Subject: solar cockroach for next year's range

Hello,

We supply pocket-money toys and classroom science items to a large toy chain, which reviews our range every year. It wants a solar powered vibrating cockroach: a black insect that shivers and creeps over a smooth table in the sun, and stops when a hand shades it. We expect 500,000 a year, and each batch has to behave like the first.

Schools won't take batteries, so sunlight is the only supply. The card will state its rating as 1 V and 35 mW in full sun. The toy must start without a push at 60,000 lux and stop within a second of being shaded. When a pupil holds it up to the light, the moving part should be visible at work without opening anything.

It has to pass for an insect at first glance. Legs and feelers may be no thicker than 1 mm, and the feelers should show at least 50 mm each. The body may be up to 50 mm long and 22 mm wide. Standing on its feet, feelers included, the toy must fit our existing blister, which is 90 x 75 mm and 20 mm high inside. The school mailing pack allows 6 g for each toy.

It is for dry use, from eight years up. Children will tug at it, so no leg or feeler may come out at a pull of 20 N.

You are moulders of small toys, and we know your limits: the tools for this line must open straight, without slides, and assembly is by hand at benches with simple nests.

Please send us a design we can show the chain.

Regards,
Purchasing, classroom and novelty toys

# The design

**What 35 milliwatts must do**

At 1 V, 35 mW is 35 mA in full sun (100,000 lux). A panel's current follows the light, so 60,000 lux leaves 21 mA. The toy must start on that.

To shiver visibly, the feet should unload on every beat. At about 5 g the toy weighs 0.049 N, so the shaking force must be well above that. I size the structure for 0.21 N. Weight and shake together then put up to 0.26 N on one foot, apart from the shock of landing.

**Choosing the layout**

| Question | Option | Verdict |
|---|---|---|
| Motion | Geared walking legs | 6,500 rpm down to 120 is 54:1: two or three gear stages, cranks and moving legs, all fitted by hand. Rejected |
| | Off-centre weight on the motor shaft, sprung legs | One moving body. Chosen |
| Motor position | Upright | 15.4 mm of motor and weight, two 1.2 mm walls and a 2.4 mm panel make 20.2 mm before any ground clearance. The blister has 20. Rejected |
| | Across | 15.4 mm, 0.5 mm clearance at each end and two walls make a belly 18.8 mm wide. Even a 22 mm body then shows only 1.6 mm of wing a side, and looks like a box, not an insect. Rejected |
| | Along the body | Fits an 11 mm belly. Chosen |
| Supply | One large cell, about 0.5 V | Misses the 1 V rating. The chosen motor uses 0.45 V in its winding, so almost nothing is left for speed. Rejected |
| | Storage capacitor | Keeps running in the shade. Rejected |
| | Two cells in series, wired straight to the motor | Chosen |
| Legs | Moulded ABS, 1 mm | Yields near 3.9 N mm (40 MPa); over a 21.9 mm reach that is 0.18 N, below the 0.26 N load. Rejected |
| | Steel wire, 0.6 mm | Chosen |

The body is 42 x 19 mm. The panel lies in the back, the motor lies in a narrow belly below it, and the toy stands 6° nose down.

**A motor wound for the panel**

A common 14 ohm pager motor that starts at 0.6 V needs 0.6 / 14 = 43 mA, more than full sun gives. I order a 4 x 11 mm coreless motor with a 24 ohm winding and 0.8 mN m per ampere.

| State | Needed | Available |
|---|---|---|
| Start, 60,000 lux | 0.012 mN m (15 mA, 0.36 V) | 21 mA x 0.8 = 0.017 mN m |
| Run, full sun | 0.015 mN m (19 mA) | 0.028 mN m at 35 mA |

Running takes 19 mA x 24 ohm = 0.45 V. The remaining 0.55 V gives 0.55 / 0.0008 = 690 rad/s, about 6,500 rpm. No reducer is needed.

The weight is a half disc of 2 mm radius, 3.3 mm long, in tungsten alloy: 0.41 g at 0.63 mm offset. It pulls with 0.00041 x 0.00063 x 680² = 0.12 N, about 2.5 times the toy's weight. In steel it would pull with less than half of that, barely lifting the toy. The 0.21 N design load corresponds to 8,600 rpm.

The two bronze bushes sit 6.9 mm apart, with the weight's middle 2.85 mm beyond the outer one. That bush takes 0.21 x 9.75 / 6.9 = 0.30 N, or 0.4 MPa on its 0.7 x 1 mm bore, which is light duty.

**Holding a shaking motor without slides or screws**

The can rests on two saddles. A third, between them, has a 0.05 mm gap for a drop of glue. Four clip fingers hook over the can by 0.3 mm. Each stays bent by 0.08 mm at about 12 N/mm, and its face leans 14°, so together they press down with 4 x 12 x 0.08 x sin 14° = 0.9 N against the 0.21 N pull. ABS creeps, so this press fades; the glue and a rib of the back shell, 0.1 mm over the can, then keep the motor in.

Hooks normally need slides. Here blades on the cavity side reach up through four small belly windows and form the undersides of the hooks. A fifth window, 5.1 x 3 mm, shows the weight turning. An end stop and a heel on the back shell hold the can lengthwise, and the heel stays 0.5 mm clear of the weight.

**Legs that spring, and stay in**

Taking 1,200 MPa as the elastic limit after bending, 0.6 mm wire carries 0.0212 x 1,200 = 25 N mm. At the rear foot's 21.9 mm reach that is 1.1 N, over four times the 0.26 N load.

Each root passes upright through its boss and is clinched over in a bay of the rim, where its end reaches 2.4 mm sideways. A slot under the boss sets the heading. Pulling the clinch straight takes roughly the wire's plastic moment over its bend radius: 0.036 x 1,800 / 1.2 = 54 N, before friction. Each leg lies in one plane, so left and right are the same piece. Its tip turns up and back into a closed loop, clear of the floor, and the toy stands on the bend between shin and foot.

**Feelers that fit the blister**

Feelers running 50 mm straight ahead, with the rear feet 48 mm behind the nose, would need 98 mm; the blister's longer side is 90, so the toy would have to lie askew. I curl 57 mm of wire outward and back, so it reaches only 18 mm ahead of the nose, and close its tip in a loop. A hook on the root sets the 7° hang and resists twist and pull.

**Pieces, materials and processes**

| Piece | Count | Material | Process | What it asks of the shape |
|---|---|---|---|---|
| Belly housing | 1 | ABS | Injection moulding, two-plate | 3° draft on window shut-offs, 1.2 mm general wall |
| Back shell | 1 | ABS | Injection moulding, two-plate | 2° draft in the recess, all details on the pull |
| Front, middle, rear legs | 2 each | Spring steel, painted | Wire former; clinched at assembly | One plane, 1.2 mm bend radius |
| Antenna | 2 | Spring steel, painted | Wire former | One plane, turned over for the other side |
| Solar panel, 26.6 x 9.8 mm | 1 | FR4, silicon, epoxy | Bought | Recess with 0.2 mm clearance a side |
| Motor with weight | 1 | Steel, copper, tungsten alloy | Bought | 4 mm seat |

Half a million toys a year need 3 million legs and 1 million antennae, which suits a wire former.

**Two leads and no controller**

The motor's 32 AWG leads, 31 and 35 mm long, curl up in the empty front of the belly, away from the weight. They pass through a 10.6 x 7 mm opening to the panel's pads. No wire crosses a moving joint. Swapping them only reverses the spin.

**Assembly at the bench**

1. Stand six legs in a nest, lower the belly onto them and clinch their ends from above.
2. Put glue in the middle saddle and snap in the motor.
3. Press the antennae into their grooves.
4. Glue the panel into the back shell.
5. Lay the shell pads up beside the belly and solder the leads.
6. Run glue round the seam and press the shells together. Two hexagon pins hold them while it sets.
7. Set the legs on a flat plate and try the toy under a lamp.

The glued toy can't be opened for repair. Bent legs can be set again by hand.

**Check against the brief**

| Target | Verdict |
|---|---|
| 500,000 a year | Not shown yet: over 2,000 working hours it is 250 toys an hour, and the number of mould cavities and benches must be worked out from timed trials |
| Each batch like the first | Open: limits for the motor's starting current and the panel's output must be agreed with their makers, and every batch sampled |
| Insect at first glance | Six legs, two feelers, head and wings are drawn; the chain has to judge a sample |
| Body up to 50 x 22 mm | Met: 42 x 19 |
| Blister 90 x 75 x 20 mm | Met: about 77 x 66 x 16 |
| Up to 6 g | Met by estimate: about 5 g with glue and leads |
| 1 V, 35 mW, no battery | Panel to be ordered to this rating, and tested |
| Starts at 60,000 lux | Met by calculation (15 of 21 mA); to be tested with the real panel |
| Stops within 1 s | Met by calculation: the rotor, about 1 g mm², coasts against 0.009 mN m of friction for 10⁻⁹ x 680 / 0.000009 = 0.08 s |
| Shivers and creeps | To be tested; direction isn't controlled |
| Moving part visible | Met: 5.1 x 3 mm window |
| Wire up to 1 mm thick | Met: 0.6 and 0.4 mm, plus paint |
| Feelers at least 50 mm | Met: 57 mm, plus the loop |
| 20 N pull | To be tested: the legs' clinch holds 54 N by calculation, but the plastic under it and the antennae are unproven |
| Eight years up | To be tested: a bare end of 0.6 or 0.4 mm wire can prick a finger or an eye, so every free tip of legs and feelers turns back into a loop, 3.1 mm across on the legs and 2 mm on the feelers. A leg's end stops 2.5 - 2.1 - 0.3 = 0.1 mm short of its own wire, and a feeler's 0.8 - 0.5 - 0.2 = 0.1 mm, so no end stands free. Before release the loops must pass a sharpness test, and the toy's creeping on such feet must be tried |
| No slides, hand assembly | Met: the hooks are formed through the windows and all else opens along the pull; seven bench steps, with a nest for the legs |

Trade-offs I accept:

- Below about 43,000 lux the toy won't start, so ordinary room light is not enough.
- The windows let in dust and water, so the toy is for dry use only, as the brief asks.
- A hard press bends the legs.

Still to be settled before the tools are cut:

- The belly wall thins to roughly 0.4 mm beside the front and rear clinch bays, and to roughly 0.55 mm under the antennae's grooves, so filling must be simulated there. If it falls short, or the legs' seats give way at 20 N, the wall must be thickened outward.
- At 20 N an antenna's hook bears on its groove with 20 / (2.0 x 0.3) = 33 MPa, close to what ABS stands, and its 0.8 mm bend straightens at about 0.0107 x 1,800 / 0.8 = 24 N. The seam glue has to help; if that isn't enough in the pull test, the hook and its groove must be made longer.

design.py (build123d, millimetres) builds the pieces and their assembly, and ends with product, the parts list, where each made piece names the folder of its shop programs. Its other words: bodies: what moves as one, the first standing still; joins: how the copies of a body hold; joints: a tree, each at 0 in the pose drawn; flexible: thin and springy; cables: drawn only; order: each copy with the way it comes from, and how far; show: about six seconds of the product at work; set: formed after fitting; limbs: a latch, tab or flap that bends as part of its piece; yearly: how many are made in a year; spec: the ratings, loads, sizes and flows of such a product; drives: what moves each axis.

FILE: design.py
"""Solar vibrating cockroach: a solar panel spins an off-centre weight, and the toy shivers along on six wire legs."""

from functools import cache
from math import asin, cos, degrees, hypot, radians, sin, tan

from build123d import *


# Both shells are drawn with y running back from the nose and z = 0 on the flat underside of the wings.
LENGTH = 42
WALL = 1.2
DRAFT = 2
CORE_DRAFT = 0.6  # on bosses and core pins
SHUT_DRAFT = 3  # on blades, and wherever one half of a mould slides onto the other
NECK = 10.3  # the seam droops from here to the nose
DROOP = 6
PITCH = 6  # the toy stands nose down
RIDE = 9.6  # height of the shells' origin over the floor
OVERRUN = 0.5  # bodies run this far past the seam before it trims them

# Rounded bodies: half an outline (x, y) from back to front, and a crown (middle y, share of width, share of length, height).
WING = [(0, 40.7), (0.8, 41.6), (1.9, LENGTH), (3.2, 41.4), (4.8, 40), (6.2, 38), (7.9, 34), (8.9, 30), (9.5, 23.5),
        (9.3, 18), (8.7, 14), (8.1, 12), (7.4, 10.9), (5.8, 9.9), (3, 9.4), (0, 9.3)]
WING_CROWN = (22.5, 0.58, 0.64, 2.2)
THORAX = [(0, 11), (3, 11), (5.4, 10.8), (6.8, 10), (7.5, 8.4), (7.1, 6.7), (6.1, 5), (5.2, 3.8), (4.4, 3.4), (2.4, 3.3), (0, 3.3)]
THORAX_CROWN = (7.2, 0.86, 0.76, 2.4)
THORAX_BOWL = (7.9, 0.72, 0.42, -4.4)
THORAX_ROOM = [(0, 9.7), (3, 9.7), (5, 9.6), (5.9, 9.2), (6.3, 8.4), (6, 7.3), (5, 5.8), (4.2, 4.8), (3.3, 4.5), (2, 4.4), (0, 4.4)]
THORAX_ROOM_BOWL = (7.9, 0.76, 0.45, THORAX_BOWL[3] + WALL)
THORAX_ROOM_FRONT = 6.6  # the antennae's hooks lie ahead of it
HEAD = [(0, 4), (2.2, 4), (3.6, 3.8), (4.3, 3), (3.8, 1.8), (2.6, 0.7), (1.3, 0.2), (0, 0)]
HEAD_CROWN = (2.3, 0.66, 0.35, 1.7)
HEAD_BOWL = (2.2, 0.15, 0.25, -2.9)
THROAT_Y, THROAT_W, THROAT_L, THROAT_DEPTH = 3.6, 6.6, 0.8, 2.1  # blends the crease behind the head, and walls in the antennae's grooves
ROUND_SEAM, ROUND_TOP, ROUND_STEPS = 8, 84, 14  # sides follow an ellipse between these angles
NOTCH_FADE = 4  # how fast the tail notch closes up the wings' slope

# Belly trough: (y, half width at the seam, depth); upright sides over a round bottom.
TROUGH = [(6, 5.5, 9), (11, 5.5, 8.6), (16, 5.5, 8.2), (21, 5.45, 7.9), (26, 5.25, 7.55), (30, 4.7, 7.2), (33, 3.9, 6.6),
          (35, 3.1, 5.8), (36.5, 2.3, 4.8), (37.6, 1.55, 3.5), (38.3, 0.9, 2.1), (38.6, 0.45, 1)]
TROUGH_DRAFT, TROUGH_STEPS = 3, 24
TROUGH_FRONT = 6.5
TROUGH_EDGE = 0.4
ROOM_ROWS = 8  # the hollow ends at this row, ahead of the tail socket
CHIN_Y, CHIN_R, CHIN_DEPTH = 8, 2.5, 5.2  # low pad ahead of the trough

# Windows, with their sizes at the height WINDOW_Z
CLIP_YS, WINDOW_Z = (15.5, 20.5), -7.5
WINDOW_X, WINDOW_W, WINDOW_L = 2, 2.2, 1.7
BIG_WINDOW_Y, BIG_WINDOW_W, BIG_WINDOW_L = 25.6, 5.1, 3
BIG_WINDOW_TOP = -5  # its blade ends just inside the wall

# The back shell's two hexagon pins are pressed into round sockets: only their corners crush, which spares the bosses.
# The rear socket is open as the tail hole.
PIN_YS = (6.2, 37.1)
PIN_D, PIN_PRESS = 1.3, 0.1  # across the corners
PIN_ENDS = (-2.7, -2.3)
PIN_BOSS_D = 2.9
TAIL_HOLE_D, TAIL_HOLE_TOP = 1.8, -2
LEAD_IN = 0.3
ROOT_R, ROOM_R = 0.2, 0.5  # inside corners
# A rib of the back shell stands over the can, and its sloping heel behind the can's shoulder, 0.5 clear of the weight.
KEEPER_W, KEEPER_GAP = 3, 0.1
HEEL_T, HEEL_H, HEEL_SLOPE = 0.6, 1, 10

# Solar panel and its recess
PANEL_Y, PANEL_W, PANEL_L = 20.7, 9.8, 26.6
PANEL_GAP, PANEL_CORNER = 0.2, 0.3
RECESS_FLOOR = 1
BOARD_T, CELL_T = 0.8, 0.2
DOME_H, DOME_END = 1.6, 3
CELL_W, CELLS_L = 8.8, 24.6
GRID_LINES, GRID_PITCH, GRID_W, GRID_T = 4, 1.6, 0.14, 0.05
BUS_W = 0.9
CELL_L = (CELLS_L + BUS_W) / 2  # two cells lap like shingles, the front one's back on the rear one's bus strip
VIA_D, VIA_YS = 0.3, (-CELLS_L / 2 - 0.3, 1)  # minus ahead of the cells, plus under the rear one
# The pads lie 2 apart and 2.3 or more from the ABS, which leaves a 1.6 soldering tip its room.
PAD_YS, PAD_W, PAD_T, TRACK_W = (14.1, 18.1), 2, 0.05, 0.6  # minus, plus
LEAD_HOLE_W, LEAD_HOLE_L = 7, 10.6
# Leads of 32 AWG, 31 and 35 long; 23 and 26 reach the pads with both shells lying open side by side. The slack is curled up ahead of the motor.
LEAD_D, LEAD_X = 0.5, 1
SLACK_Y, SLACK_R, SLACK_PITCH, SLACK_TURNS = 10.4, 1.55, 0.8, 2.5

# Legs spring back from 1 to 2 N at the foot, four times what the motor asks; a harder press bends them, and they are set again by hand.
# Socket x and y, boss depth, heading from straight ahead, thigh length and rise, foot length and rise.
LEGS = {"front": (5.5, 12.6, 5.8, 33, 6.2, 2, 3.7, 9),
        "middle": (5.5, 19.7, 5.4, 74, 7.6, 9, 3.6, 10),
        "rear": (5.15, 26.8, 5.1, 156, 11.5, 4, 3.5, 0)}
LEG_D, LEG_BEND, SHIN_SLOPE = 0.6, 1.2, 55
LEG_LOOP, LOOP_GAP = 2.5, 0.1  # the foot's tip turns up and back into a loop: its sides between corners, and how near its end comes to the foot
LEG_SINK = 0.2  # the thigh starts this far inside the boss's end
# Each root passes right through its boss and is clinched over in a bay of the rim. Drawing it straight again takes about 54 N, before friction.
CLINCH_L, BAY_Z = 2.4, -0.85  # the bay leaves room for springback under the back shell
SOCKET_TOP = BAY_Z + LEG_D / 2 - LEG_BEND
LEG_SOCKET_D, SLOT_W = 0.66, 0.8  # room for paint and glue
BOSS_R = 1.5
TIP_CHAMFER = 0.1

# Antennae: one piece, turned over for the other side. A hook in the plane of the curl sets its hang, and takes twist and pull.
ANTENNA_D, ANTENNA_TIP, ANTENNA_HANG = 0.4, 0.5, 7
ANTENNA_X, ANTENNA_Z = 1.2, -1.9
ANTENNA_SEAT, HOOK_L, HOOK_BEND = 5.2, 2.8, 0.8
# Root and hook wedge in a groove in the floor of a trench; a tongue of the back shell fills the trench and lies on them.
GROOVE_W, TRENCH_W, TONGUE_W = ANTENNA_D - 0.02, 0.95, 0.75
TRENCH_FRONT, TRENCH_FLOOR = 1.5, 0.1  # its floor is measured from the wire's axis
MOUTH_W = 0.7
CURL = [(3, 15), (26, 30), (18, 136), (HOOK_BEND, 135), (HOOK_BEND, 135)]  # arcs of (radius, angle); the last two turn the tip back into a loop
SIDES = {1: "left", -1: "right"}

# Elastic swing of the wires, and how far along an antenna's curl it begins.
LEG_FLEX, ANTENNA_FLEX, ANTENNA_STIFF = 2, 3, 3.5

# Vibration motor, drawn along z with the can's shaft end at z = 0.
MOTOR_Y, MOTOR_Z = 23.6, -3.6
CAN_D, CAN_EDGE = 4, 0.3
CAN_L, CAN_WALL = 11, 0.25
NOSE_D, NOSE_L = 1.8, 0.4
TUBE_D, TUBE_L = 1.5, 7.5
BUSH_D, BUSH_L = 1.2, 1
MAGNET_D, MAGNET_L = 2.6, 6.5
COIL_D, COIL_WALL, COIL_L = 3.3, 0.2, 7.3
WASHER_T, DISC_T = 0.1, 0.6
COMMUTATOR_D, COMMUTATOR_L = 1.1, 1.4
SEGMENTS, SEGMENT_T, SEGMENT_GAP, FLANGE_T = 3, 0.1, 0.1, 0.06
CAP_L, CAP_FLOOR, CAP_WALL = 2.4, 0.9, 0.3
BRUSH_W, BRUSH_T, BRUSH_L, TERMINAL_D = 0.4, 0.02, 1.3, 0.5
BRUSH_PRESS = 0.06  # the commutator bends each leaf this far
SHAFT_D, SHAFT_PLAY = 0.7, 0.03
END_PLAY = 0.1  # nose down, the shaft's end runs on the cap's floor, and the thrust washer stands this far off its bush
WEIGHT_R, WEIGHT_L, WEIGHT_Z = 2, 3.3, 1.1
HUB_D = 2
DISC_Z = -TUBE_L - END_PLAY - WASHER_T
COMMUTATOR_Z = DISC_Z - DISC_T
BRUSH_Z = COMMUTATOR_Z - COMMUTATOR_L / 2

# Motor cradle
SADDLE_YS, SADDLE_W, SADDLE_TOP = (13.1, 18, 22.6), 5.2, MOTOR_Z - 0.8
RIB_T, STOP_TOP = 1, MOTOR_Z - 0.6
GLUE_GAP = 0.05  # in the middle saddle; the outer two carry the can
# A clip finger (12 N/mm or more) is strained 3 % as the can passes its barb, and stays bent by CLIP_GRIP: the four press the can down with 1 N.
CLIP_BARB, CLIP_GRIP, CLIP_LEAN = 0.3, 0.08, 14
CLIP_ZS, CLIP_TS = (-6, -5), (1, 0.95, 0.95)  # heights of root and knee, thicknesses there and at the barb
CLIP_NOSE, CLIP_RAMP = 0.8, 26  # the lead-in's height and angle
DEEP = 10  # cuts start this far under the seam

NECK_SEAM = Plane(origin=(0, NECK, 0), x_dir=(1, 0, 0), z_dir=(0, -sin(radians(DROOP)), cos(radians(DROOP))))
UP = (Align.CENTER, Align.CENTER, Align.MIN)
DOWN = (Align.CENTER, Align.CENTER, Align.MAX)


def seam_z(y):
    return min(y - NECK, 0) * tan(radians(DROOP))


@cache
def under_seam():
    """All that lies on the belly's side of the seam."""
    nose, far = -OVERRUN, 2 * LENGTH
    with BuildPart() as under:
        with BuildSketch(Plane.YZ):
            Polygon((-far, -far), (far, -far), (far, 0), (NECK, 0), (nose, seam_z(nose)), (-far, seam_z(nose)), align=None)
        extrude(amount=far, both=True)
    return under.part


def rounded_body(half, crown, droops=True, notched=False):
    """A pebble shape: the outline at the seam draws in to a flat crown above or below it."""
    middle, across, along, height = crown
    outline = half + [(-x, y) for x, y in half[-2:0:-1]]
    ring, run = outline + outline[:1], [0]
    for a, b in zip(ring, ring[1:]):
        run.append(run[-1] + hypot(b[0] - a[0], b[1] - a[1]))
    lean, seam, top = tan(radians(DROOP)) if droops else 0, radians(ROUND_SEAM), radians(ROUND_TOP)
    with BuildPart() as body:
        for step in range(ROUND_STEPS + 1):
            turn, points = top * step / ROUND_STEPS, []
            rise, way = (sin(turn) - sin(seam)) / (sin(top) - sin(seam)), (cos(seam) - cos(turn)) / (cos(seam) - cos(top))
            for x, y in ring if notched else outline:
                if notched and abs(x) < WING[2][0] and y > middle:
                    y += (LENGTH - y) * (1 - (1 - way) ** NOTCH_FADE)
                x, y = x * (1 - way * (1 - across)), middle + (y - middle) * (1 - way * (1 - along))
                points.append((x, y, rise * height + (y - NECK) * lean))
            add(Face(Wire(Edge.make_spline(points, periodic=not notched, parameters=run))))
        loft()
    return body.part


def trough_body(rows, front):
    """The boat-shaped trough through its rows, with a flat front that leans back at the draft."""
    draft, fair = radians(TROUGH_DRAFT), Edge.make_spline(rows)
    with BuildPart() as trough:
        for y, half, depth in (fair @ (step / TROUGH_STEPS) for step in range(TROUGH_STEPS + 1)):
            radius = (half - depth * tan(draft)) * cos(draft) / (1 - sin(draft))
            x, z, rim = radius * cos(draft), radius - depth - radius * sin(draft), half + OVERRUN * tan(draft)
            with BuildSketch(Plane.XZ.offset(-y)):
                with BuildLine():
                    ThreePointArc((-x, z), (0, -depth), (x, z))
                    Polyline((x, z), (rim, OVERRUN), (-rim, OVERRUN), (-x, z))
                make_face()
        loft()
        split(bisect_by=Plane(origin=(0, front, 0), z_dir=(0, cos(draft), sin(draft))))
    return trough.part


def leg_place(leg, side):
    """Where a leg's root meets its thigh; x points along the leg. side: 1 left, -1 right."""
    x, y, depth, heading = LEGS[leg][:4]
    return Location((side * x, y, LEG_SINK - depth), (0, 0, side * heading - 90))


def leg_root(leg):
    """From the thigh up to the clinched end."""
    return LEGS[leg][2] - LEG_SINK + BAY_Z + LEG_D / 2


def antenna_place(side):
    """Where an antenna's root meets its hook; x points to the side of the curl."""
    return Location((side * ANTENNA_X, ANTENNA_SEAT, ANTENNA_Z), (0, 90 - side * (90 - ANTENNA_HANG), 0))


def blade(profile, width, height):
    """An upright plate with that profile (x, z) and that width at that height, narrowing upward."""
    draft = radians(SHUT_DRAFT)
    with BuildPart() as plate:
        with BuildSketch(Plane.XZ):
            Polygon(*profile, align=None)
        extrude(amount=width, both=True)
        for side in SIDES:
            split(bisect_by=Plane(origin=(0, side * width / 2, height), z_dir=(0, -side * cos(draft), -sin(draft))))
    return plate.part


def hook_track(width, front, floor, draft):
    """An upright strip along each antenna's root and hook, from the station front. Its floor lies that far over the wire's axis."""
    low = ANTENNA_Z - ANTENNA_D / 2
    with BuildPart() as track:
        with BuildSketch(Plane.XY.offset(low - OVERRUN)):
            with BuildLine():
                FilletPolyline((ANTENNA_X, front), (ANTENNA_X, ANTENNA_SEAT), (ANTENNA_X + HOOK_L, ANTENNA_SEAT), radius=HOOK_BEND)
                offset(amount=width / 2)
            make_face()
        extrude(amount=OVERRUN - low, taper=-draft)
        split(bisect_by=Plane(antenna_place(1)).offset(floor))
        mirror(about=Plane.YZ)
    return track.part


@cache
def panel_recess():
    """The panel's seat, and the opening round its solder pads."""
    with BuildPart() as recess:
        with BuildSketch(Plane.XY.offset(RECESS_FLOOR)):
            with Locations((0, PANEL_Y)):
                RectangleRounded(PANEL_W + 2 * PANEL_GAP, PANEL_L + 2 * PANEL_GAP, PANEL_CORNER)
        extrude(amount=BOARD_T + DOME_H, taper=-DRAFT)
        fillet(recess.faces().sort_by(Axis.Z)[0].edges(), ROOT_R)
        with BuildSketch(Plane.XY):
            with Locations((0, sum(PAD_YS) / 2)):
                RectangleRounded(LEAD_HOLE_W, LEAD_HOLE_L, ROOM_R)
        extrude(amount=RECESS_FLOOR, taper=-DRAFT)
    return recess.part


@cache
def back_skin():
    """Wings, thorax and head above the seam."""
    with BuildPart() as skin:
        add(rounded_body(WING, WING_CROWN, droops=False, notched=True))
        add(rounded_body(THORAX, THORAX_CROWN))
        add(rounded_body(HEAD, HEAD_CROWN))
    return skin.part


@cache
def shell_pilots():
    """Two pins and the motor's keeper, under the back shell."""
    over_can, front, back = MOTOR_Z + CAN_D / 2 + KEEPER_GAP, SADDLE_YS[-1], MOTOR_Y + HEEL_T
    with BuildPart() as pilots:
        for y, end in zip(PIN_YS, PIN_ENDS):
            with BuildSketch(Plane.XY.offset(end)):
                with Locations((0, y)):
                    RegularPolygon(PIN_D / 2, 6)
            extrude(amount=seam_z(y) + LEAD_IN - end)
        chamfer([edge for solid in pilots.solids() for edge in solid.faces().sort_by(Axis.Z)[0].edges()], LEAD_IN)
        with BuildSketch():
            with Locations((0, (front + back) / 2)):
                Rectangle(KEEPER_W, back - front)
        extrude(amount=over_can - HEEL_H, taper=CORE_DRAFT)
        with BuildSketch(Plane.YZ):
            Polygon((front, over_can), (front, over_can - HEEL_H), (MOTOR_Y + HEEL_H * tan(radians(HEEL_SLOPE)), over_can - HEEL_H),
                    (MOTOR_Y, over_can), align=None)
        extrude(amount=KEEPER_W, both=True, mode=Mode.SUBTRACT)
    return pilots.part


def make_back_shell():
    with BuildPart() as shell:
        add(back_skin())
        add(under_seam(), mode=Mode.SUBTRACT)
        add(shell_pilots())
        underside = [face for face in shell.faces().filter_by(GeomType.PLANE) if face.inner_wires()]
        fillet([edge for face in underside for root in face.inner_wires() for edge in root.edges()], ROOT_R)
        add(hook_track(TONGUE_W, TRENCH_FRONT, ANTENNA_D / 2, DRAFT))
        add(panel_recess(), mode=Mode.SUBTRACT)
    return shell.part


@cache
def belly_skin():
    """Trough, thorax, head, throat, chin pad and the six leg bosses, still solid."""
    with BuildPart() as skin:
        add(trough_body(TROUGH, TROUGH_FRONT))
        fillet(skin.faces().sort_by(Axis.Y)[0].edges().sort_by(Axis.Z)[:-1], TROUGH_EDGE)
        add(rounded_body(THORAX, THORAX_BOWL))
        add(rounded_body(HEAD, HEAD_BOWL))
        with BuildSketch(Plane.XZ.offset(-THROAT_Y)):
            with Locations((0, seam_z(THROAT_Y))):
                Ellipse(THROAT_W / 2, THROAT_DEPTH)
        extrude(amount=THROAT_L / 2, both=True)
        with BuildSketch(Plane.XY.offset(-WALL)):
            with Locations((0, CHIN_Y)):
                Circle(CHIN_R)
        extrude(amount=WALL - CHIN_DEPTH, taper=DRAFT)
        for x, y, depth, *_ in LEGS.values():
            with BuildSketch(Plane.XY.offset(OVERRUN / 2)):
                with Locations((0, y)):
                    SlotCenterToCenter(2 * x, 2 * BOSS_R)
            extrude(amount=-depth - OVERRUN / 2, taper=CORE_DRAFT)
    return skin.part


def clip_line():
    """Foot, root, knee and barb of a clip finger's inner face, unbent. From the knee up it leans over the can."""
    (root_z, knee_z), lean, barb_x = CLIP_ZS, radians(CLIP_LEAN), CAN_D / 2 - CLIP_BARB
    barb_z = MOTOR_Z + (CAN_D / 2 - CLIP_GRIP - barb_x * cos(lean)) / sin(lean)
    wall = [(WINDOW_X + WINDOW_W / 2 - (z - WINDOW_Z) * tan(radians(SHUT_DRAFT)), z) for z in (-DEEP, root_z)]
    return [*wall, (barb_x + (barb_z - knee_z) * tan(lean), knee_z), (barb_x, barb_z)]


def clip_places():
    return [Location((0, y, 0), (0, 0, turn)) for y in CLIP_YS for turn in (0, 180)]


@cache
def motor_cradle():
    """Three saddles, an end stop and four clip fingers."""
    face = clip_line()
    root, knee, barb = [(x + thick, z) for (x, z), thick in zip(face[1:], CLIP_TS)]
    nose = [(x + CLIP_NOSE * tan(radians(lean)), barb[1] + CLIP_NOSE) for x, lean in ((barb[0], -DRAFT), (face[-1][0], CLIP_RAMP))]
    with BuildPart() as cradle:
        for y, top in [*((y, SADDLE_TOP) for y in SADDLE_YS), (MOTOR_Y - CAN_L - RIB_T / 2, STOP_TOP)]:
            with BuildSketch(Plane.XY.offset(top)):
                with Locations((0, y)):
                    Rectangle(SADDLE_W, RIB_T)
            extrude(amount=-DEEP - top, taper=-CORE_DRAFT)
        for end, length, gap in ((MOTOR_Y, CAN_L, 0), (SADDLE_YS[1] + RIB_T, 2 * RIB_T, GLUE_GAP)):
            with BuildSketch(Plane.XZ.offset(-end)):
                with Locations((0, MOTOR_Z)):
                    Circle(CAN_D / 2 + gap)
            extrude(amount=length, mode=Mode.SUBTRACT)
        finger = blade([(root[0], -DEEP), root, knee, barb, *nose, *face[::-1]], WINDOW_L, WINDOW_Z)
        with Locations(clip_places()):
            add(finger)
    return cradle.part


def thorax_room():
    with BuildPart() as room:
        add(rounded_body(THORAX_ROOM, THORAX_ROOM_BOWL))
        split(bisect_by=Plane(origin=(0, THORAX_ROOM_FRONT, 0), z_dir=(0, 1, tan(radians(DRAFT)))))
    return room.part


def clinch_bay(leg):
    """A step in the left rim, open to the hollow, whose floor rounds off into the leg's socket: the leg's end is bent over it."""
    x, y, _, heading = LEGS[leg][:4]
    root, along, inward = Vector(x, y), Vector(0, CLINCH_L).rotate(Axis.Z, heading), Vector(-2 * WALL, 0)
    with BuildPart() as bay:
        with BuildSketch(Plane.XY.offset(SOCKET_TOP)):
            Polygon(root, root + along, root + along + inward, root + inward, align=None)
            offset(amount=LEG_SOCKET_D / 2)
        extrude(amount=OVERRUN - SOCKET_TOP, taper=-CORE_DRAFT)
        with BuildSketch(Plane(origin=(x, y, SOCKET_TOP), x_dir=along, z_dir=along.cross(Vector(0, 0, 1)))):
            with Locations((LEG_D / 2, 0)):
                SlotOverall(3 * CLINCH_L, 2 * (BAY_Z - SOCKET_TOP), align=(Align.MIN, Align.CENTER))
        extrude(amount=3 * WALL, both=True, mode=Mode.SUBTRACT)
    return bay.part


@cache
def belly_room():
    """The hollow of trough and thorax, round the cradle and the front pin's boss; the pins' sockets, the legs' bays and the antennae's trenches."""
    rows = []
    for before, (y, half, depth), after in zip(TROUGH[:1] + TROUGH, TROUGH[:ROOM_ROWS], TROUGH[1:]):
        step = after[0] - before[0]
        rows.append((y, half - WALL * hypot(1, (after[1] - before[1]) / step), depth - WALL * hypot(1, (after[2] - before[2]) / step)))
    socket_r = (PIN_D - PIN_PRESS) / 2
    with BuildPart() as room:
        add(trough_body(rows, TROUGH_FRONT + WALL))
        split(bisect_by=Plane(origin=(0, rows[-1][0], OVERRUN + WALL), z_dir=(0, -1, tan(radians(DRAFT)))))
        ends = room.faces().sort_by(Axis.Y)
        fillet([edge for face in (ends[0], ends[-1]) for edge in face.edges().sort_by(Axis.Z)[:-1]], ROOM_R)
        add(thorax_room())
        add(motor_cradle(), mode=Mode.SUBTRACT)
        with BuildSketch(Plane.XY.offset(OVERRUN)):
            with Locations((0, PIN_YS[0])):
                Circle(PIN_BOSS_D / 2)
        extrude(amount=THORAX_BOWL[3] - OVERRUN, taper=-CORE_DRAFT, mode=Mode.SUBTRACT)
        for y, floor in zip(PIN_YS, (PIN_ENDS[0] - LEAD_IN, TAIL_HOLE_TOP)):
            with BuildSketch(Plane.XY.offset(floor)):
                with Locations((0, y)):
                    Circle(socket_r)
            extrude(amount=OVERRUN - floor)
            with Locations((0, y, seam_z(y) - 2 * LEAD_IN)):
                Cone(socket_r - LEAD_IN, socket_r + 2 * LEAD_IN, 3 * LEAD_IN, align=UP)
        for leg in LEGS:
            bay = clinch_bay(leg)
            add(bay)
            mirror(bay, about=Plane.YZ)
        add(hook_track(TRENCH_W, TRENCH_FRONT, TRENCH_FLOOR, DRAFT))
        add(hook_track(GROOVE_W, TRENCH_FRONT, -ANTENNA_D / 2, CORE_DRAFT))
    return room.part


@cache
def belly_openings():
    """Windows, tail hole, leg sockets and their slots: all open from below."""
    face, slope = clip_line(), tan(radians(SHUT_DRAFT))
    inner = [(WINDOW_X - WINDOW_W / 2 + (z - WINDOW_Z) * slope, z) for z in (face[-1][1], -DEEP)]
    big = [(BIG_WINDOW_W / 2 - (z - WINDOW_Z) * slope, z) for z in (-DEEP, BIG_WINDOW_TOP)]
    window, big_window = blade(face + inner, WINDOW_L, WINDOW_Z), blade(big + [(-x, z) for x, z in big[::-1]], BIG_WINDOW_L, WINDOW_Z)
    with BuildPart() as openings:
        with Locations(clip_places()):
            add(window)
        with Locations((0, BIG_WINDOW_Y)):
            add(big_window)
        with BuildSketch(Plane.XY.offset(TAIL_HOLE_TOP)):
            with Locations((0, PIN_YS[1])):
                Circle(TAIL_HOLE_D / 2)
        extrude(amount=-DEEP - TAIL_HOLE_TOP, taper=-CORE_DRAFT)
        for leg, (x, y, depth, _, _, rise, *_) in LEGS.items():
            floor, reach, under = LEG_D / 2 / cos(radians(rise)), BOSS_R + LEG_D, -LEG_D
            with BuildSketch(Plane.XY.offset(SOCKET_TOP)):
                with Locations((x, y), (-x, y)):
                    Circle(LEG_SOCKET_D / 2)
            extrude(amount=under - depth - SOCKET_TOP, taper=-CORE_DRAFT)
            slot = blade([(-(floor + LEG_BEND - under) * slope, under), (reach, under), (reach, floor + reach * tan(radians(rise))),
                          (LEG_BEND, floor + LEG_BEND * tan(radians(rise))), (0, floor + LEG_BEND)], SLOT_W, -LEG_SINK)
            with Locations([leg_place(leg, side) for side in SIDES]):
                add(slot)
    return openings.part


@cache
def antenna_mouths():
    """Two round-bottomed notches under the head's seam, where the antennae come out."""
    radius, rim = MOUTH_W / 2, MOUTH_W / 2 - ANTENNA_Z * tan(radians(SHUT_DRAFT))
    with BuildPart() as mouths:
        with BuildSketch(Plane.XZ.offset(-TRENCH_FRONT)):
            with Locations((ANTENNA_X, ANTENNA_Z), (-ANTENNA_X, ANTENNA_Z)):
                Circle(radius)
                Polygon((-radius, 0), (radius, 0), (rim, -ANTENNA_Z), (-rim, -ANTENNA_Z), align=None)
        extrude(amount=TRENCH_FRONT + OVERRUN)
    return mouths.part


def make_belly_housing():
    with BuildPart() as belly:
        add(belly_skin())
        add(under_seam(), mode=Mode.INTERSECT)
        add(belly_room(), mode=Mode.SUBTRACT)
        add(belly_openings(), mode=Mode.SUBTRACT)
        add(antenna_mouths(), mode=Mode.SUBTRACT)
    return belly.part


def leg_runs(leg):
    """Clinched end, root, thigh, shin, foot and its loop as (length between corners, angle over level). The shin is as long as it takes to reach the floor."""
    _, y, depth, heading, thigh, rise, foot, foot_rise = LEGS[leg]
    out, up = -cos(radians(heading)) * sin(radians(PITCH)), cos(radians(PITCH))

    def climb(angle):
        return out * cos(radians(angle)) + up * sin(radians(angle))

    knee = RIDE + y * sin(radians(PITCH)) + (LEG_SINK - depth) * up + thigh * climb(rise)
    heel = LEG_BEND * (climb(90 + (foot_rise - SHIN_SLOPE) / 2) / cos(radians(foot_rise + SHIN_SLOPE) / 2) - hypot(out, up))
    shin = (LEG_D / 2 - heel - knee) / climb(-SHIN_SLOPE)
    loop = [(LEG_LOOP, foot_rise + 90), (LEG_LOOP, foot_rise + 180), (LEG_LOOP - LEG_D / 2 - LOOP_GAP, foot_rise + 270)]
    return [(CLINCH_L, 0), (leg_root(leg), -90), (thigh, rise), (shin, -SHIN_SLOPE), (foot, foot_rise), *loop]


def bent_leg(start, runs):
    """Leg wire from start (x, z) along those runs."""
    corners = [start]
    for length, angle in runs:
        corners.append((corners[-1][0] + length * cos(radians(angle)), corners[-1][1] + length * sin(radians(angle))))
    with BuildPart() as wire:
        with BuildLine(Plane.XZ) as path:
            FilletPolyline(*corners, radius=LEG_BEND)
        with BuildSketch(Plane(path.line @ 0, z_dir=path.line % 0)):
            Circle(LEG_D / 2)
        sweep()
        chamfer(wire.faces().filter_by(GeomType.PLANE).edges(), TIP_CHAMFER)
    return wire.part


def make_front_leg():
    return bent_leg((-CLINCH_L, leg_root("front")), leg_runs("front"))


def make_middle_leg():
    return bent_leg((-CLINCH_L, leg_root("middle")), leg_runs("middle"))


def make_rear_leg():
    return bent_leg((-CLINCH_L, leg_root("rear")), leg_runs("rear"))


@cache
def antenna_curl():
    """The centre line from the nose to the tip."""
    with BuildLine() as path:
        point, heading = (0, -ANTENNA_SEAT), (0, -1)
        for radius, angle in CURL:
            run = JernArc(point, heading, radius, angle)
            point, heading = run @ 1, run % 1
        Line(point, point + heading * ANTENNA_TIP)
    return path.wire()


def make_antenna():
    curl = antenna_curl()
    with BuildPart() as wire:
        with BuildLine():
            FilletPolyline((HOOK_L, 0), (0, 0), (0, -ANTENNA_SEAT), radius=HOOK_BEND)
            add(curl)
        with BuildSketch(Plane.YZ.offset(HOOK_L)):
            Circle(ANTENNA_D / 2)
        sweep()
        chamfer(wire.faces().filter_by(GeomType.PLANE).edges(), TIP_CHAMFER)
    return wire.part


# The bought solar panel: the board has its back on z = 0, and so has what lies on it.
def make_solder_pads():
    """Each pad with its track, and the via that takes it through the board."""
    with BuildPart() as pads:
        for pad, via in zip(PAD_YS, VIA_YS):
            with BuildSketch():
                with Locations((0, pad - PANEL_Y)):
                    Rectangle(PAD_W, PAD_W)
                SlotCenterPoint((0, (pad - PANEL_Y + via) / 2), (0, via), TRACK_W)
            extrude(amount=PAD_T)
            with Locations((0, via)):
                Cylinder(VIA_D / 2, BOARD_T, align=UP)
    return pads.part


def make_panel_board():
    with BuildPart() as board:
        with BuildSketch():
            RectangleRounded(PANEL_W, PANEL_L, PANEL_CORNER)
        extrude(amount=BOARD_T)
        add(make_solder_pads(), mode=Mode.SUBTRACT)
    return board.part


def cell_places():
    """The middle of each cell's back: the front one, then the rear one."""
    return [Pos(0, (CELL_L - CELLS_L) / 2, CELL_T + GRID_T), Pos(0, (CELLS_L - CELL_L) / 2, 0)]


def make_solar_cells():
    with BuildPart() as cells:
        with Locations(cell_places()):
            Box(CELL_W, CELL_L, CELL_T, align=UP)
    return cells.part


def make_cell_contacts():
    """On each cell four collecting lines and a bus strip. The rear strip joins the cells in series; a tab takes the front one down to its via."""
    top = cell_places()[0].position.Z + CELL_T
    with BuildPart() as contacts:
        for place in cell_places():
            with BuildSketch(Plane(place).offset(CELL_T)):
                with GridLocations(GRID_PITCH, 0, GRID_LINES, 1):
                    Rectangle(GRID_W, CELL_L)
                with Locations((0, (BUS_W - CELL_L) / 2)):
                    Rectangle(CELL_W, BUS_W)
            extrude(amount=GRID_T)
        with BuildSketch(Plane.XY.offset(top)):
            SlotCenterPoint((0, -CELLS_L / 2), (0, VIA_YS[0]), VIA_D)
        extrude(amount=GRID_T)
        with Locations((0, VIA_YS[0])):
            Cylinder(VIA_D / 2, top, align=UP)
    return contacts.part


def make_panel_dome():
    """Clear epoxy, poured over cells and contacts: arched across, and rounded off toward both ends."""
    w, l, top = PANEL_W / 2, PANEL_L / 2, DOME_H + GRID_T
    with BuildPart() as dome:
        with BuildSketch(Plane.XZ):
            Ellipse(w, DOME_H)
        extrude(amount=l, both=True)
        with BuildSketch(Plane.YZ):
            with BuildLine():
                TangentArc((l - DOME_END, top), (l, 0), tangent=(1, 0))
                mirror(about=Plane.YZ)
                Line((DOME_END - l, top), (l - DOME_END, top))
                Line((-l, 0), (l, 0))
            make_face()
        extrude(amount=PANEL_W, both=True, mode=Mode.INTERSECT)
        add(make_solar_cells(), mode=Mode.SUBTRACT)
        add(make_cell_contacts(), mode=Mode.SUBTRACT)
    return dome.part


# The bought vibration motor.
def sleeve(outside, inside, length):
    """A plain ring that hangs from z = 0."""
    with BuildPart() as ring:
        with BuildSketch():
            Circle(outside / 2)
            Circle(inside / 2, mode=Mode.SUBTRACT)
        extrude(amount=-length)
    return ring.part


def make_motor_can():
    """The drawn can with its nose, and the tube that carries magnet and bushes."""
    with BuildPart() as can:
        Cylinder(CAN_D / 2, CAN_L, align=DOWN)
        fillet(can.edges().sort_by(Axis.Z)[-1], CAN_EDGE)
        with Locations((0, 0, -CAN_EDGE)):
            Cylinder(CAN_D / 2 - CAN_WALL, CAN_L, align=DOWN, mode=Mode.SUBTRACT)
        Cylinder(NOSE_D / 2, NOSE_L, align=UP)
        Cylinder(TUBE_D / 2, TUBE_L, align=DOWN)
        Hole(BUSH_D / 2)
    return can.part


def make_motor_magnet():
    return sleeve(MAGNET_D, TUBE_D, MAGNET_L)


def make_motor_bushes():
    with BuildPart() as bushes:
        with Locations((0, 0, NOSE_L), (0, 0, BUSH_L - TUBE_L)):
            add(sleeve(BUSH_D, SHAFT_D + SHAFT_PLAY, BUSH_L))
    return bushes.part


def make_thrust_washer():
    return sleeve(BUSH_D, SHAFT_D, WASHER_T)


def make_motor_coil():
    return sleeve(COIL_D, COIL_D - 2 * COIL_WALL, COIL_L)


def make_coil_support():
    """A resin disc, with a hub that keeps the commutator's segments off the shaft."""
    with BuildPart() as support:
        add(sleeve(COIL_D - 2 * COIL_WALL, SHAFT_D, DISC_T))
        add(sleeve(COMMUTATOR_D - 2 * SEGMENT_T, SHAFT_D, DISC_T + COMMUTATOR_L))
    return support.part


def make_commutator():
    """Three segments, each with a flange that lies on the disc and reaches its tap of the coil."""
    bore = COMMUTATOR_D - 2 * SEGMENT_T
    with BuildPart() as commutator:
        add(sleeve(COMMUTATOR_D, bore, COMMUTATOR_L))
        add(sleeve(COIL_D - COIL_WALL, bore, FLANGE_T))
        with PolarLocations(COIL_D / 4, SEGMENTS, start_angle=180 / SEGMENTS):
            Box(COIL_D / 2, SEGMENT_GAP, COMMUTATOR_L, align=DOWN, mode=Mode.SUBTRACT)
    return commutator.part


def make_motor_shaft():
    with BuildPart() as shaft:
        with Locations((0, 0, WEIGHT_Z + WEIGHT_L)):
            Cylinder(SHAFT_D / 2, WEIGHT_Z + WEIGHT_L + CAN_L - CAP_FLOOR, align=DOWN)
        chamfer(shaft.edges().filter_by(GeomType.CIRCLE), TIP_CHAMFER)
    return shaft.part


def make_motor_brushes():
    """Two terminal posts through the end cap, each with a leaf on its side, unbent, that presses on the commutator."""
    lean = degrees(asin(((COMMUTATOR_D + BRUSH_T - TERMINAL_D) / 2 - BRUSH_PRESS) / LEAD_X))
    with BuildPart() as brushes:
        with BuildSketch(Plane.XY.offset(-CAN_L)):
            with PolarLocations(LEAD_X, 2):
                Circle(TERMINAL_D / 2)
        extrude(amount=CAN_L + BRUSH_Z + BRUSH_W)
        with BuildSketch(Plane.XY.offset(BRUSH_Z)):
            with PolarLocations(LEAD_X, 2):
                with Locations(Rot(Z=lean) * Pos(0, -TERMINAL_D / 2)):
                    Rectangle(BRUSH_L, BRUSH_T, align=(Align.MAX, Align.CENTER))
        extrude(amount=BRUSH_W / 2, both=True)
    return brushes.part


def make_motor_end_cap():
    with BuildPart() as cap:
        with Locations((0, 0, -CAN_L)):
            Cylinder(CAN_D / 2 - CAN_WALL, CAP_L, align=UP)
        with Locations((0, 0, CAP_FLOOR - CAN_L)):
            Cylinder(CAN_D / 2 - CAN_WALL - CAP_WALL, CAP_L, align=UP, mode=Mode.SUBTRACT)
        add(make_motor_brushes(), mode=Mode.SUBTRACT)
    return cap.part


def make_eccentric_weight():
    """Half a disc, with a round hub that is staked onto the shaft."""
    with BuildPart() as weight:
        with BuildSketch():
            Circle(WEIGHT_R)
            Rectangle(2 * WEIGHT_R, WEIGHT_R, align=(Align.CENTER, Align.MIN), mode=Mode.SUBTRACT)
            Circle(HUB_D / 2)
            Circle(SHAFT_D / 2, mode=Mode.SUBTRACT)
        extrude(amount=WEIGHT_L)
    return weight.part


BODY = Location((0, -LENGTH / 2, RIDE), (PITCH, 0, 0))
MOTOR = BODY * Location((0, MOTOR_Y, MOTOR_Z), (-90, 0, 0))
PANEL = BODY * Pos(0, PANEL_Y, RECESS_FLOOR)


def at(x, y, z):
    """A point of the shells, as the toy stands."""
    return list((BODY * Pos(x, y, z)).position)


def way(x, y, z):
    """A direction of the shells, as the toy stands."""
    return list(Vector(x, y, z).rotate(Axis.X, PITCH))


def lead(side, pad, colour):
    """From the motor's terminal into a curl in the front of the belly, then back over the can and up to its pad."""
    points = [(LEAD_X, MOTOR_Y - CAN_L, MOTOR_Z, -1, 0)]
    for quarter in range(round(4 * SLACK_TURNS) + 1):
        turn = radians(90 * quarter)
        points.append((LEAD_X + SLACK_PITCH * quarter / 4, SLACK_Y - SLACK_R * sin(turn), MOTOR_Z + SLACK_R * (1 - cos(turn)), -cos(turn), sin(turn)))
    points.append((PAD_W / 4, pad, RECESS_FLOOR - LEAD_D / 2, 1, 0))
    return {"d": LEAD_D, "finish": colour, "through": [["body", at(side * x, y, z), way(0, dy, dz)] for x, y, z, dy, dz in points]}


def leg_flexure(leg, side):
    """A leg springs about its hip, where it leaves the boss."""
    out = BOSS_R + LEG_D
    hip = BODY * leg_place(leg, side) * Pos(out, 0, out * tan(radians(LEGS[leg][5])))
    return {"name": f"{SIDES[side]} {leg} leg", "of": f"{leg.capitalize()} leg-{1 if side > 0 else 2}", "range": [0, LEG_FLEX],
            "box": [[out, -LEG_D, -LENGTH], [LENGTH, LEG_D, leg_root(leg)]], "at": list(hip.position), "axis": list(-hip.y_axis.direction)}


def antenna_flexure(side):
    """An antenna quivers about a place just ahead of the head."""
    curl = antenna_curl()
    root = curl @ (ANTENNA_STIFF / curl.length)
    return {"name": f"{SIDES[side]} antenna", "of": f"Antenna-{1 if side > 0 else 2}", "range": [-ANTENNA_FLEX, ANTENNA_FLEX],
            "box": [[root.X, -curl.length, -ANTENNA_D], [curl.length, -HOOK_BEND, ANTENNA_D]],
            "at": list((BODY * antenna_place(side) * Pos(root)).position), "axis": way(1, 0, 0)}


def shiver(beat):
    """As the weight swings from side to side, the legs of that side give and the antennae nod."""
    loaded = 1 if beat % 2 else -1
    move = {"motor": 540 * beat - 90}
    for side, name in SIDES.items():
        move[f"{name} antenna"] = side * loaded * ANTENNA_FLEX
        move.update({f"{name} {leg} leg": LEG_FLEX * (side == loaded) for leg in LEGS})
    return {"move": move, "seconds": 0.25, "steady": True}


if __name__ == "__main__":
    front_leg, middle_leg, rear_leg, antenna = make_front_leg(), make_middle_leg(), make_rear_leg(), make_antenna()
    assembly = Compound(children=[
        BODY * make_belly_housing(),  # Belly housing-1
        BODY * make_back_shell(),  # Back shell-1
        *[BODY * leg_place("front", side) * front_leg for side in SIDES],  # Front leg
        *[BODY * leg_place("middle", side) * middle_leg for side in SIDES],  # Middle leg
        *[BODY * leg_place("rear", side) * rear_leg for side in SIDES],  # Rear leg
        *[BODY * antenna_place(side) * antenna for side in SIDES],  # Antenna
        PANEL * make_panel_board(),  # Panel board-1
        PANEL * Pos(Z=BOARD_T) * make_solar_cells(),  # Solar cells-1
        PANEL * Pos(Z=BOARD_T) * make_cell_contacts(),  # Cell contacts-1
        PANEL * Pos(Z=BOARD_T) * make_panel_dome(),  # Panel dome-1
        PANEL * make_solder_pads(),  # Solder pads-1
        MOTOR * make_motor_can(),  # Motor can-1
        MOTOR * Pos(Z=MAGNET_L - TUBE_L) * make_motor_magnet(),  # Motor magnet-1
        MOTOR * make_motor_bushes(),  # Motor bushes-1
        MOTOR * make_motor_end_cap(),  # Motor end cap-1
        MOTOR * make_motor_brushes(),  # Motor brushes-1
        MOTOR * make_motor_shaft(),  # Motor shaft-1
        MOTOR * Pos(Z=DISC_Z + WASHER_T) * make_thrust_washer(),  # Thrust washer-1
        MOTOR * Pos(Z=DISC_Z) * make_coil_support(),  # Coil support-1
        MOTOR * Pos(Z=COMMUTATOR_Z + COIL_L) * make_motor_coil(),  # Motor coil-1
        MOTOR * Pos(Z=COMMUTATOR_Z) * make_commutator(),  # Commutator-1
        MOTOR * Pos(Z=WEIGHT_Z) * make_eccentric_weight(),  # Eccentric weight-1
    ])

PANEL_UNIT = "solar panel 1 V 35 mA, 26.6 x 9.8, epoxy"
MOTOR_UNIT = "coreless vibration motor 4 x 11 with weight, 1.3 V, 24 ohm solar winding, starts at 0.36 V and 15 mA"
PANEL_COPIES = ["Panel board-1", "Solar cells-1", "Cell contacts-1", "Panel dome-1", "Solder pads-1"]
STATOR = ["Motor can-1", "Motor magnet-1", "Motor bushes-1", "Motor end cap-1", "Motor brushes-1"]
ROTOR = ["Motor shaft-1", "Thrust washer-1", "Coil support-1", "Motor coil-1", "Commutator-1", "Eccentric weight-1"]
LEG_COPIES = [f"{leg.capitalize()} leg-{n}" for leg in LEGS for n in (1, 2)]
ANTENNAE = ["Antenna-1", "Antenna-2"]

product = {
    "name": "Solar vibrating cockroach",
    "yearly": 500000,
    "pieces": {
        "Belly housing": {"folder": "belly_housing", "material": "ABS", "finish": "#15151a plastic"},
        "Back shell": {"folder": "back_shell", "material": "ABS", "finish": "#15151a plastic"},
        "Front leg": {"folder": "front_leg", "material": "spring steel", "finish": "black paint", "set": True},
        "Middle leg": {"folder": "middle_leg", "material": "spring steel", "finish": "black paint", "set": True},
        "Rear leg": {"folder": "rear_leg", "material": "spring steel", "finish": "black paint", "set": True},
        "Antenna": {"folder": "antenna", "material": "spring steel", "finish": "black paint", "flexible": True},
        "Panel board": {"bought": PANEL_UNIT, "material": "FR4", "finish": "#7a3d14 plastic", "grams": 0.39},
        "Solar cells": {"bought": PANEL_UNIT, "material": "silicon", "finish": "#070d26 plastic", "grams": 0.1},
        "Cell contacts": {"bought": PANEL_UNIT, "material": "tinned copper", "finish": "tinned", "grams": 0.01},
        "Panel dome": {"bought": PANEL_UNIT, "material": "epoxy", "finish": "clear", "grams": 0.3},
        "Solder pads": {"bought": PANEL_UNIT, "material": "tinned copper", "finish": "tinned", "grams": 0.007},
        "Motor can": {"bought": MOTOR_UNIT, "material": "steel, nickel plated", "finish": "nickel", "grams": 0.32},
        "Motor magnet": {"bought": MOTOR_UNIT, "material": "neodymium", "finish": "nickel", "grams": 0.17},
        "Motor bushes": {"bought": MOTOR_UNIT, "material": "sintered bronze", "finish": "bronze", "grams": 0.01},
        "Motor end cap": {"bought": MOTOR_UNIT, "material": "PBT-GF30", "finish": "white plastic", "grams": 0.02},
        "Motor brushes": {"bought": MOTOR_UNIT, "material": "phosphor bronze", "finish": "brass", "grams": 0.009},
        "Motor shaft": {"bought": MOTOR_UNIT, "material": "stainless steel", "finish": "steel", "grams": 0.04},
        "Thrust washer": {"bought": MOTOR_UNIT, "material": "PTFE", "finish": "white plastic", "grams": 0.0002},
        "Coil support": {"bought": MOTOR_UNIT, "material": "PBT-GF30", "finish": "white plastic", "grams": 0.006},
        "Motor coil": {"bought": MOTOR_UNIT, "material": "copper", "finish": "copper", "grams": 0.11},
        "Commutator": {"bought": MOTOR_UNIT, "material": "copper", "finish": "brass", "grams": 0.007},
        "Eccentric weight": {"bought": MOTOR_UNIT, "material": "tungsten alloy", "finish": "nickel", "grams": 0.41},
    },
    "bodies": {"body": ["Belly housing-1"], "rotor": ROTOR},
    "joins": [
        ["Back shell-1", "Belly housing-1", "glue"],
        ["Back shell-1", "Belly housing-1", "press"],  # the pins hold the seam shut while its glue sets
        ["Motor can-1", "Belly housing-1", "glue"],  # one drop, in the middle saddle
        ["Motor can-1", "Belly housing-1", "snap"],
        ["Panel board-1", "Back shell-1", "glue"],
        ["Panel dome-1", "Panel board-1", "glue"],  # the panel's maker pours the epoxy onto the board
        *[[wire, "Belly housing-1", "glue"] for wire in LEG_COPIES + ANTENNAE],  # the seam's bead runs into bays and trenches, and fills their play
        *[[leg, "Belly housing-1", "stake"] for leg in LEG_COPIES],
    ],
    "joints": [{"name": "motor", "type": "hinge", "on": "body", "moves": "rotor", "at": at(0, MOTOR_Y, MOTOR_Z), "axis": way(0, 1, 0)}],
    # Direct drive; the motor is wound for the panel, with 24 ohm and 0.8 mN m an ampere.
    # Start: brushes and bushes (0.009 mN m) and lifting the weight (0.003) take 15 mA, at 0.36 V. The panel gives 21 mA at 60,000 lux,
    # 25 mA with the sun 45 degrees high, and 35 mA square on, which stand at 0.84 V across the winding and give 0.028 mN m.
    # Running: 0.015 mN m take 19 mA and 0.45 V, and the rest of 1 V gives 6,500 rpm. The weight, 0.41 g at 0.63 mm, then pulls with 0.12 N,
    # 2.5 times what the toy weighs; on the motor's full 1.3 V it is about 0.21 N.
    "drives": [{"joint": "motor", "by": ["Motor can-1", "Motor shaft-1"], "rated": 0.000015, "peak": 0.000028, "speed": 39000, "brake": False}],
    "limbs": [*(leg_flexure(leg, side) for leg in LEGS for side in SIDES), *(antenna_flexure(side) for side in SIDES)],
    # One rail: the panel, two cells of 1.04 cm2 in series, 1 V and 35 mA in full sun. It feeds the motor directly.
    # Red lead: plus pad to the left brush. Blue lead: right brush to the minus pad. Both are 32 AWG and soldered.
    # A drop of glue on the panel's back keeps the shaking off the solder.
    # There is no driver, switch, cell, brake, encoder or sensor: shade stops it.
    "cables": [lead(1, PAD_YS[1], "red plastic"), lead(-1, PAD_YS[0], "blue plastic")],
    "order": [
        {"put": ["Belly housing-1"]},
        {"put": LEG_COPIES, "from": way(0, 0, -1), "travel": 10},  # they stand in a nest while their ends are clinched from above
        {"put": STATOR + ROTOR, "from": way(0, 0, 1), "travel": 10},
        {"put": ANTENNAE, "from": way(0, 0, 1), "travel": 6},
        {"group": "back", "steps": [{"put": ["Back shell-1"]}, {"put": PANEL_COPIES, "from": way(0, 0, 1), "travel": 6}]},
        {"put": ["@back"], "from": way(0, 0, 1), "travel": 10},  # first it lies pads up beside the belly, and the leads are soldered from above
    ],
    "show": [{"move": {"motor": 180}, "seconds": 1}, *(shiver(beat) for beat in range(1, 21))],
    "spec": {"grams": 5, "volts": 1, "watts": 0.035, "loads": [{"on": "Motor can-1", "newtons": 0.21, "way": way(0, 0, 1)}]},
}
